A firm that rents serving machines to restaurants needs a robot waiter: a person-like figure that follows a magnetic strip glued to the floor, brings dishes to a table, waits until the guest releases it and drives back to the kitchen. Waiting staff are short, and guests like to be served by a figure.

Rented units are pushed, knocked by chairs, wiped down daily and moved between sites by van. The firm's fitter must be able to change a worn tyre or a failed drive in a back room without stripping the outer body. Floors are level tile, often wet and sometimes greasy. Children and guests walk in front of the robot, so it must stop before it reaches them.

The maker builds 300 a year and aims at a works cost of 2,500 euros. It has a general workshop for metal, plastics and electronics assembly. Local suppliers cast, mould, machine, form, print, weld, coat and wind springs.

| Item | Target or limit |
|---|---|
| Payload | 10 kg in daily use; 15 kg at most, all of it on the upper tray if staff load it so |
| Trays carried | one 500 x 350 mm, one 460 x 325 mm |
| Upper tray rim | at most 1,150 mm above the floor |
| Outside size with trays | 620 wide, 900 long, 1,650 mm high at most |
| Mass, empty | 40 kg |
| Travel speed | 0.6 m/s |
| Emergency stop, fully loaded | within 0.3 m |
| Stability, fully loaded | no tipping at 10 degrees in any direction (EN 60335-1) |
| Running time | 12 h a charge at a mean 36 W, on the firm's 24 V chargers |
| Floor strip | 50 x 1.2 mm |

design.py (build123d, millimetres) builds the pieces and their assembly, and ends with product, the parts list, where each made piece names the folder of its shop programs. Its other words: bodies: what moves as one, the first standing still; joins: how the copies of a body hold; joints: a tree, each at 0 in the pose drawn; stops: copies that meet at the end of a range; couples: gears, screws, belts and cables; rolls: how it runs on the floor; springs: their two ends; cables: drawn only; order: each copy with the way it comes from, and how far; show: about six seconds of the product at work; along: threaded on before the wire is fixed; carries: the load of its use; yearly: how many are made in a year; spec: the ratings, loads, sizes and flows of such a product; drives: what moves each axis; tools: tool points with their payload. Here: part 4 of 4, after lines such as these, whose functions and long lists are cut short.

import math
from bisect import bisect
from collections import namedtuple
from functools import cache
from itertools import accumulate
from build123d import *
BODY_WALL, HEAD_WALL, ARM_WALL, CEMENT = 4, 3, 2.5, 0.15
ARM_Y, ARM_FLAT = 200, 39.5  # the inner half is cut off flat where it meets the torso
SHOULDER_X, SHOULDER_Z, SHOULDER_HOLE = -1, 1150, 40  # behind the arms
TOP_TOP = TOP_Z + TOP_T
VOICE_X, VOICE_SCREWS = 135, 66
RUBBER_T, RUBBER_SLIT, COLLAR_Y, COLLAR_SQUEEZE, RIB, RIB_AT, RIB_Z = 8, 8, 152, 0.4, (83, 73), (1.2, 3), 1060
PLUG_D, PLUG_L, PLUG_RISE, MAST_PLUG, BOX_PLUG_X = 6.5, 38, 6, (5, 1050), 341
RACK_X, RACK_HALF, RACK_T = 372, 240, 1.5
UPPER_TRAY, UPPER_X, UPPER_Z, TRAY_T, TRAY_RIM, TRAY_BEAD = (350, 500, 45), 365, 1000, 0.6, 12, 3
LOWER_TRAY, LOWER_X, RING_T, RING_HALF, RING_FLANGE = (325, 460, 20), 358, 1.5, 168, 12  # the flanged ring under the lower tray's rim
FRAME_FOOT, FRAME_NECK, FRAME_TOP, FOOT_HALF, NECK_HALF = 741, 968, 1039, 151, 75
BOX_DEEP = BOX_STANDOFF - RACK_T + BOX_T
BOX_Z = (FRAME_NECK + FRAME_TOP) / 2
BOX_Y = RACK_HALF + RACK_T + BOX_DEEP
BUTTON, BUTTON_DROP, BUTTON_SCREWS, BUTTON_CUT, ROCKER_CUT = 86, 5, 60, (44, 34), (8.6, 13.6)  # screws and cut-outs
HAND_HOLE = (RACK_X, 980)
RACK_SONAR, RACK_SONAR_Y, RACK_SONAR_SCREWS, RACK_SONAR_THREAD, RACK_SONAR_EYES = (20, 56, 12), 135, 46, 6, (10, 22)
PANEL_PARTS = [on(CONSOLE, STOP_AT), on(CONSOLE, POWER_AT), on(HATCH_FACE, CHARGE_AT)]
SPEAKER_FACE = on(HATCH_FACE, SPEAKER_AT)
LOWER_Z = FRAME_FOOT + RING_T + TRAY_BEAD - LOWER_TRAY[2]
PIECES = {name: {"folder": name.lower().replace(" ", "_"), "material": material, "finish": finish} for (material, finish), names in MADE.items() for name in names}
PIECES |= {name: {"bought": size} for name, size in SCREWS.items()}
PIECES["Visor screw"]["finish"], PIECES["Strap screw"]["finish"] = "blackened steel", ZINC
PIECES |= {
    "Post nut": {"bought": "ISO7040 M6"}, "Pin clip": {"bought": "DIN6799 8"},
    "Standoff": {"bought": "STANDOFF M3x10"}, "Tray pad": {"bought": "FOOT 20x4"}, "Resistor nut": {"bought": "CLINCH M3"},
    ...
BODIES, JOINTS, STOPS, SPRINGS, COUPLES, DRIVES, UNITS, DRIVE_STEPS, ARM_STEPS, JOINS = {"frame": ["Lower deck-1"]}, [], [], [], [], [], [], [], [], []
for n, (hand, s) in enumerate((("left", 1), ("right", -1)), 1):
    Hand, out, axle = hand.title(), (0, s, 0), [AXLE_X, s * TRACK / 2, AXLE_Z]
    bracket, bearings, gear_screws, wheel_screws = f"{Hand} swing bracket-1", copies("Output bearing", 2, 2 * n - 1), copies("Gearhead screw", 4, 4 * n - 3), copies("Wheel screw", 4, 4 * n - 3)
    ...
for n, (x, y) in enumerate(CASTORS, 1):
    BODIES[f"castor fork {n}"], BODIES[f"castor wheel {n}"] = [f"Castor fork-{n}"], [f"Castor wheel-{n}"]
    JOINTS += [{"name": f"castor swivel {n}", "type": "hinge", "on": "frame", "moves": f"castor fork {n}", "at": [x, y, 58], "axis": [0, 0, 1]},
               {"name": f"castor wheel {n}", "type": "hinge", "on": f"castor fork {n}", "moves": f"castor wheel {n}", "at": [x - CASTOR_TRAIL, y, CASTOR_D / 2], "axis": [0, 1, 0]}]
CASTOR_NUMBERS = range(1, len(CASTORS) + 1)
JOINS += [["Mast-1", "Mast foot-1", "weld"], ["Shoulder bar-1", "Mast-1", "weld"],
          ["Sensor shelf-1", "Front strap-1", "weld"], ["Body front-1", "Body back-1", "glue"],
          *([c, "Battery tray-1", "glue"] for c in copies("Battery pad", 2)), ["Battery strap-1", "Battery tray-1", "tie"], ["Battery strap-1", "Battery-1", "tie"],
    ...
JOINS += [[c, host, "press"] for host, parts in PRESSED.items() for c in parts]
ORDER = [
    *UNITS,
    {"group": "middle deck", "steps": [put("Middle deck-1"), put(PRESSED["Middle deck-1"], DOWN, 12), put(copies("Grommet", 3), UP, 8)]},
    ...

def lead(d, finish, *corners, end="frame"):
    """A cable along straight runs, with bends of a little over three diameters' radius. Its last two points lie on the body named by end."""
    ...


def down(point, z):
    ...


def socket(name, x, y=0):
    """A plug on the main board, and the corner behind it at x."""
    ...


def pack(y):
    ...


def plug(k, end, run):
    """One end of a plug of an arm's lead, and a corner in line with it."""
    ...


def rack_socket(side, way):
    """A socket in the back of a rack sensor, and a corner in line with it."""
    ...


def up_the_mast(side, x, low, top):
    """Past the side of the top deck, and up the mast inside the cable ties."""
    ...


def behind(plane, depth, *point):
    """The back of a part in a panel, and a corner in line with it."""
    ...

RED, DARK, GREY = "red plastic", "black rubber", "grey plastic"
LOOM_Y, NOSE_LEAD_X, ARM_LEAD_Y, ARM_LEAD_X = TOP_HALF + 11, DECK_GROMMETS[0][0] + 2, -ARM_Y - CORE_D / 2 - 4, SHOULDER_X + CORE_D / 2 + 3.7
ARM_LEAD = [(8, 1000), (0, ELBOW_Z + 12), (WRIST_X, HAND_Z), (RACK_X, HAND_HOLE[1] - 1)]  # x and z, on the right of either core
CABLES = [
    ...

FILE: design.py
    lead(4, GREY, (VOICE_X - 22, -18, TOP_TOP + 12), (92, -18, TOP_TOP + 12), (60, -45, 410), (-60, -45, 410), *behind(SPEAKER_FACE, BODY_WALL + 30)),
    lead(4, GREY, *socket("stop", 10), *up_the_mast(-1, -8, 330, 935), (-36, -42, 950), *behind(PANEL_PARTS[0], 40)),
    lead(3, GREY, *socket("button", 26), *up_the_mast(-1, MAST_PLUG[0], 305, MAST_PLUG[1] - PLUG_L / 2)),
    lead(3, GREY, *plug(0, 1, 16), (ARM_LEAD_X, -122, 1105), (ARM_LEAD_X, -122, SHOULDER_Z), (ARM_LEAD_X, -ARM_Y, SHOULDER_Z), (ARM_LEAD_X, -ARM_Y, RIB_Z - 20),
         *[(x, ARM_LEAD_Y, z) for x, z in ARM_LEAD], *plug(1, -1, RACK_X - BOX_PLUG_X - PLUG_L / 2)[::-1]),
    lead(3, GREY, *socket("rack", 26), *up_the_mast(-1, -2, 345, 935), (-24, -24, 965), *plug(2, -1, 30)[::-1]),
    lead(3, GREY, *plug(2, 1, 16), (-21, 40, 1090), (ARM_LEAD_X, 122, 1105), (ARM_LEAD_X, 122, SHOULDER_Z), (ARM_LEAD_X, ARM_Y, SHOULDER_Z), (ARM_LEAD_X, ARM_Y, RIB_Z - 20),
         *[(x, ARM_LEAD_Y + 2 * ARM_Y, z) for x, z in ARM_LEAD], (RACK_X, RACK_SONAR_Y + RACK_SONAR_EYES[1] / 2, HAND_HOLE[1]), *rack_socket(1, 1)[::-1]),
    lead(3, GREY, *rack_socket(1, -1), *rack_socket(-1, 1)[::-1]),
    lead(3, GREY, *plug(1, 1, 11), (BOX_PLUG_X - 30, 7 - BOX_Y, BOX_Z), (RACK_X - BUTTON_CUT[0] / 2 + 0.5, 7 - BOX_Y, BOX_Z)),
    lead(3, GREY, (RACK_X + NECK_HALF - 12, BOX_DEEP / 2 - BOX_Y, BOX_Z), (RACK_X + 45, BOX_DEEP / 2 - BOX_Y, BOX_Z), (RACK_X + 35, 7 - BOX_Y, BOX_Z),
         (RACK_X + BUTTON_CUT[0] / 2 - 0.5, 7 - BOX_Y, BOX_Z)),
    lead(5, DARK, *behind(PANEL_PARTS[2], 18)[::-1], *down(pack(-7), 380)),
    lead(4, GREY, *socket("battery", 30), (0, -48, 318), (-65, -40, 318), *down(pack(7), 318))]

product = {
    "name": "Restaurant waiter robot on a magnetic strip", "yearly": 300, "pieces": PIECES, "bodies": BODIES, "joins": JOINS, "joints": JOINTS, "stops": STOPS,
    "springs": SPRINGS, "couples": COUPLES, "drives": DRIVES, "cables": CABLES, "order": ORDER,
    "rolls": {"along": [1, 0, 0], "wheels": [["left wheel", "Tyre-1"], ["right wheel", "Tyre-2"], *([f"castor wheel {n}", f"Castor wheel-{n}"] for n in CASTOR_NUMBERS)]},
    "tools": [{"on": "Upper tray-1", "at": [UPPER_X, 0, UPPER_Z], "payload_kg": 10}, {"on": "Lower tray-1", "at": [LOWER_X, 0, LOWER_Z], "payload_kg": 5}],
    "carries": [{"on": ["Upper tray-1"], "newtons": 100}, {"on": ["Lower tray-1"], "newtons": 50}],
    "show": [{"light": True, "seconds": 0.4}, {"move": {"roll": 1200}, "seconds": 3}, {"light": True, "seconds": 0.8}, {"move": {"roll": 1800}, "seconds": 2}],
    "spec": {"size": [None, 540, 1490], "grams": 40000, "volts": 24, "watts": 36, "run_hours": 12,
             "loads": [{"on": "Upper tray-1", "newtons": 150, "way": [0, 0, -1]}]}}  # the whole 15 kg on the upper tray
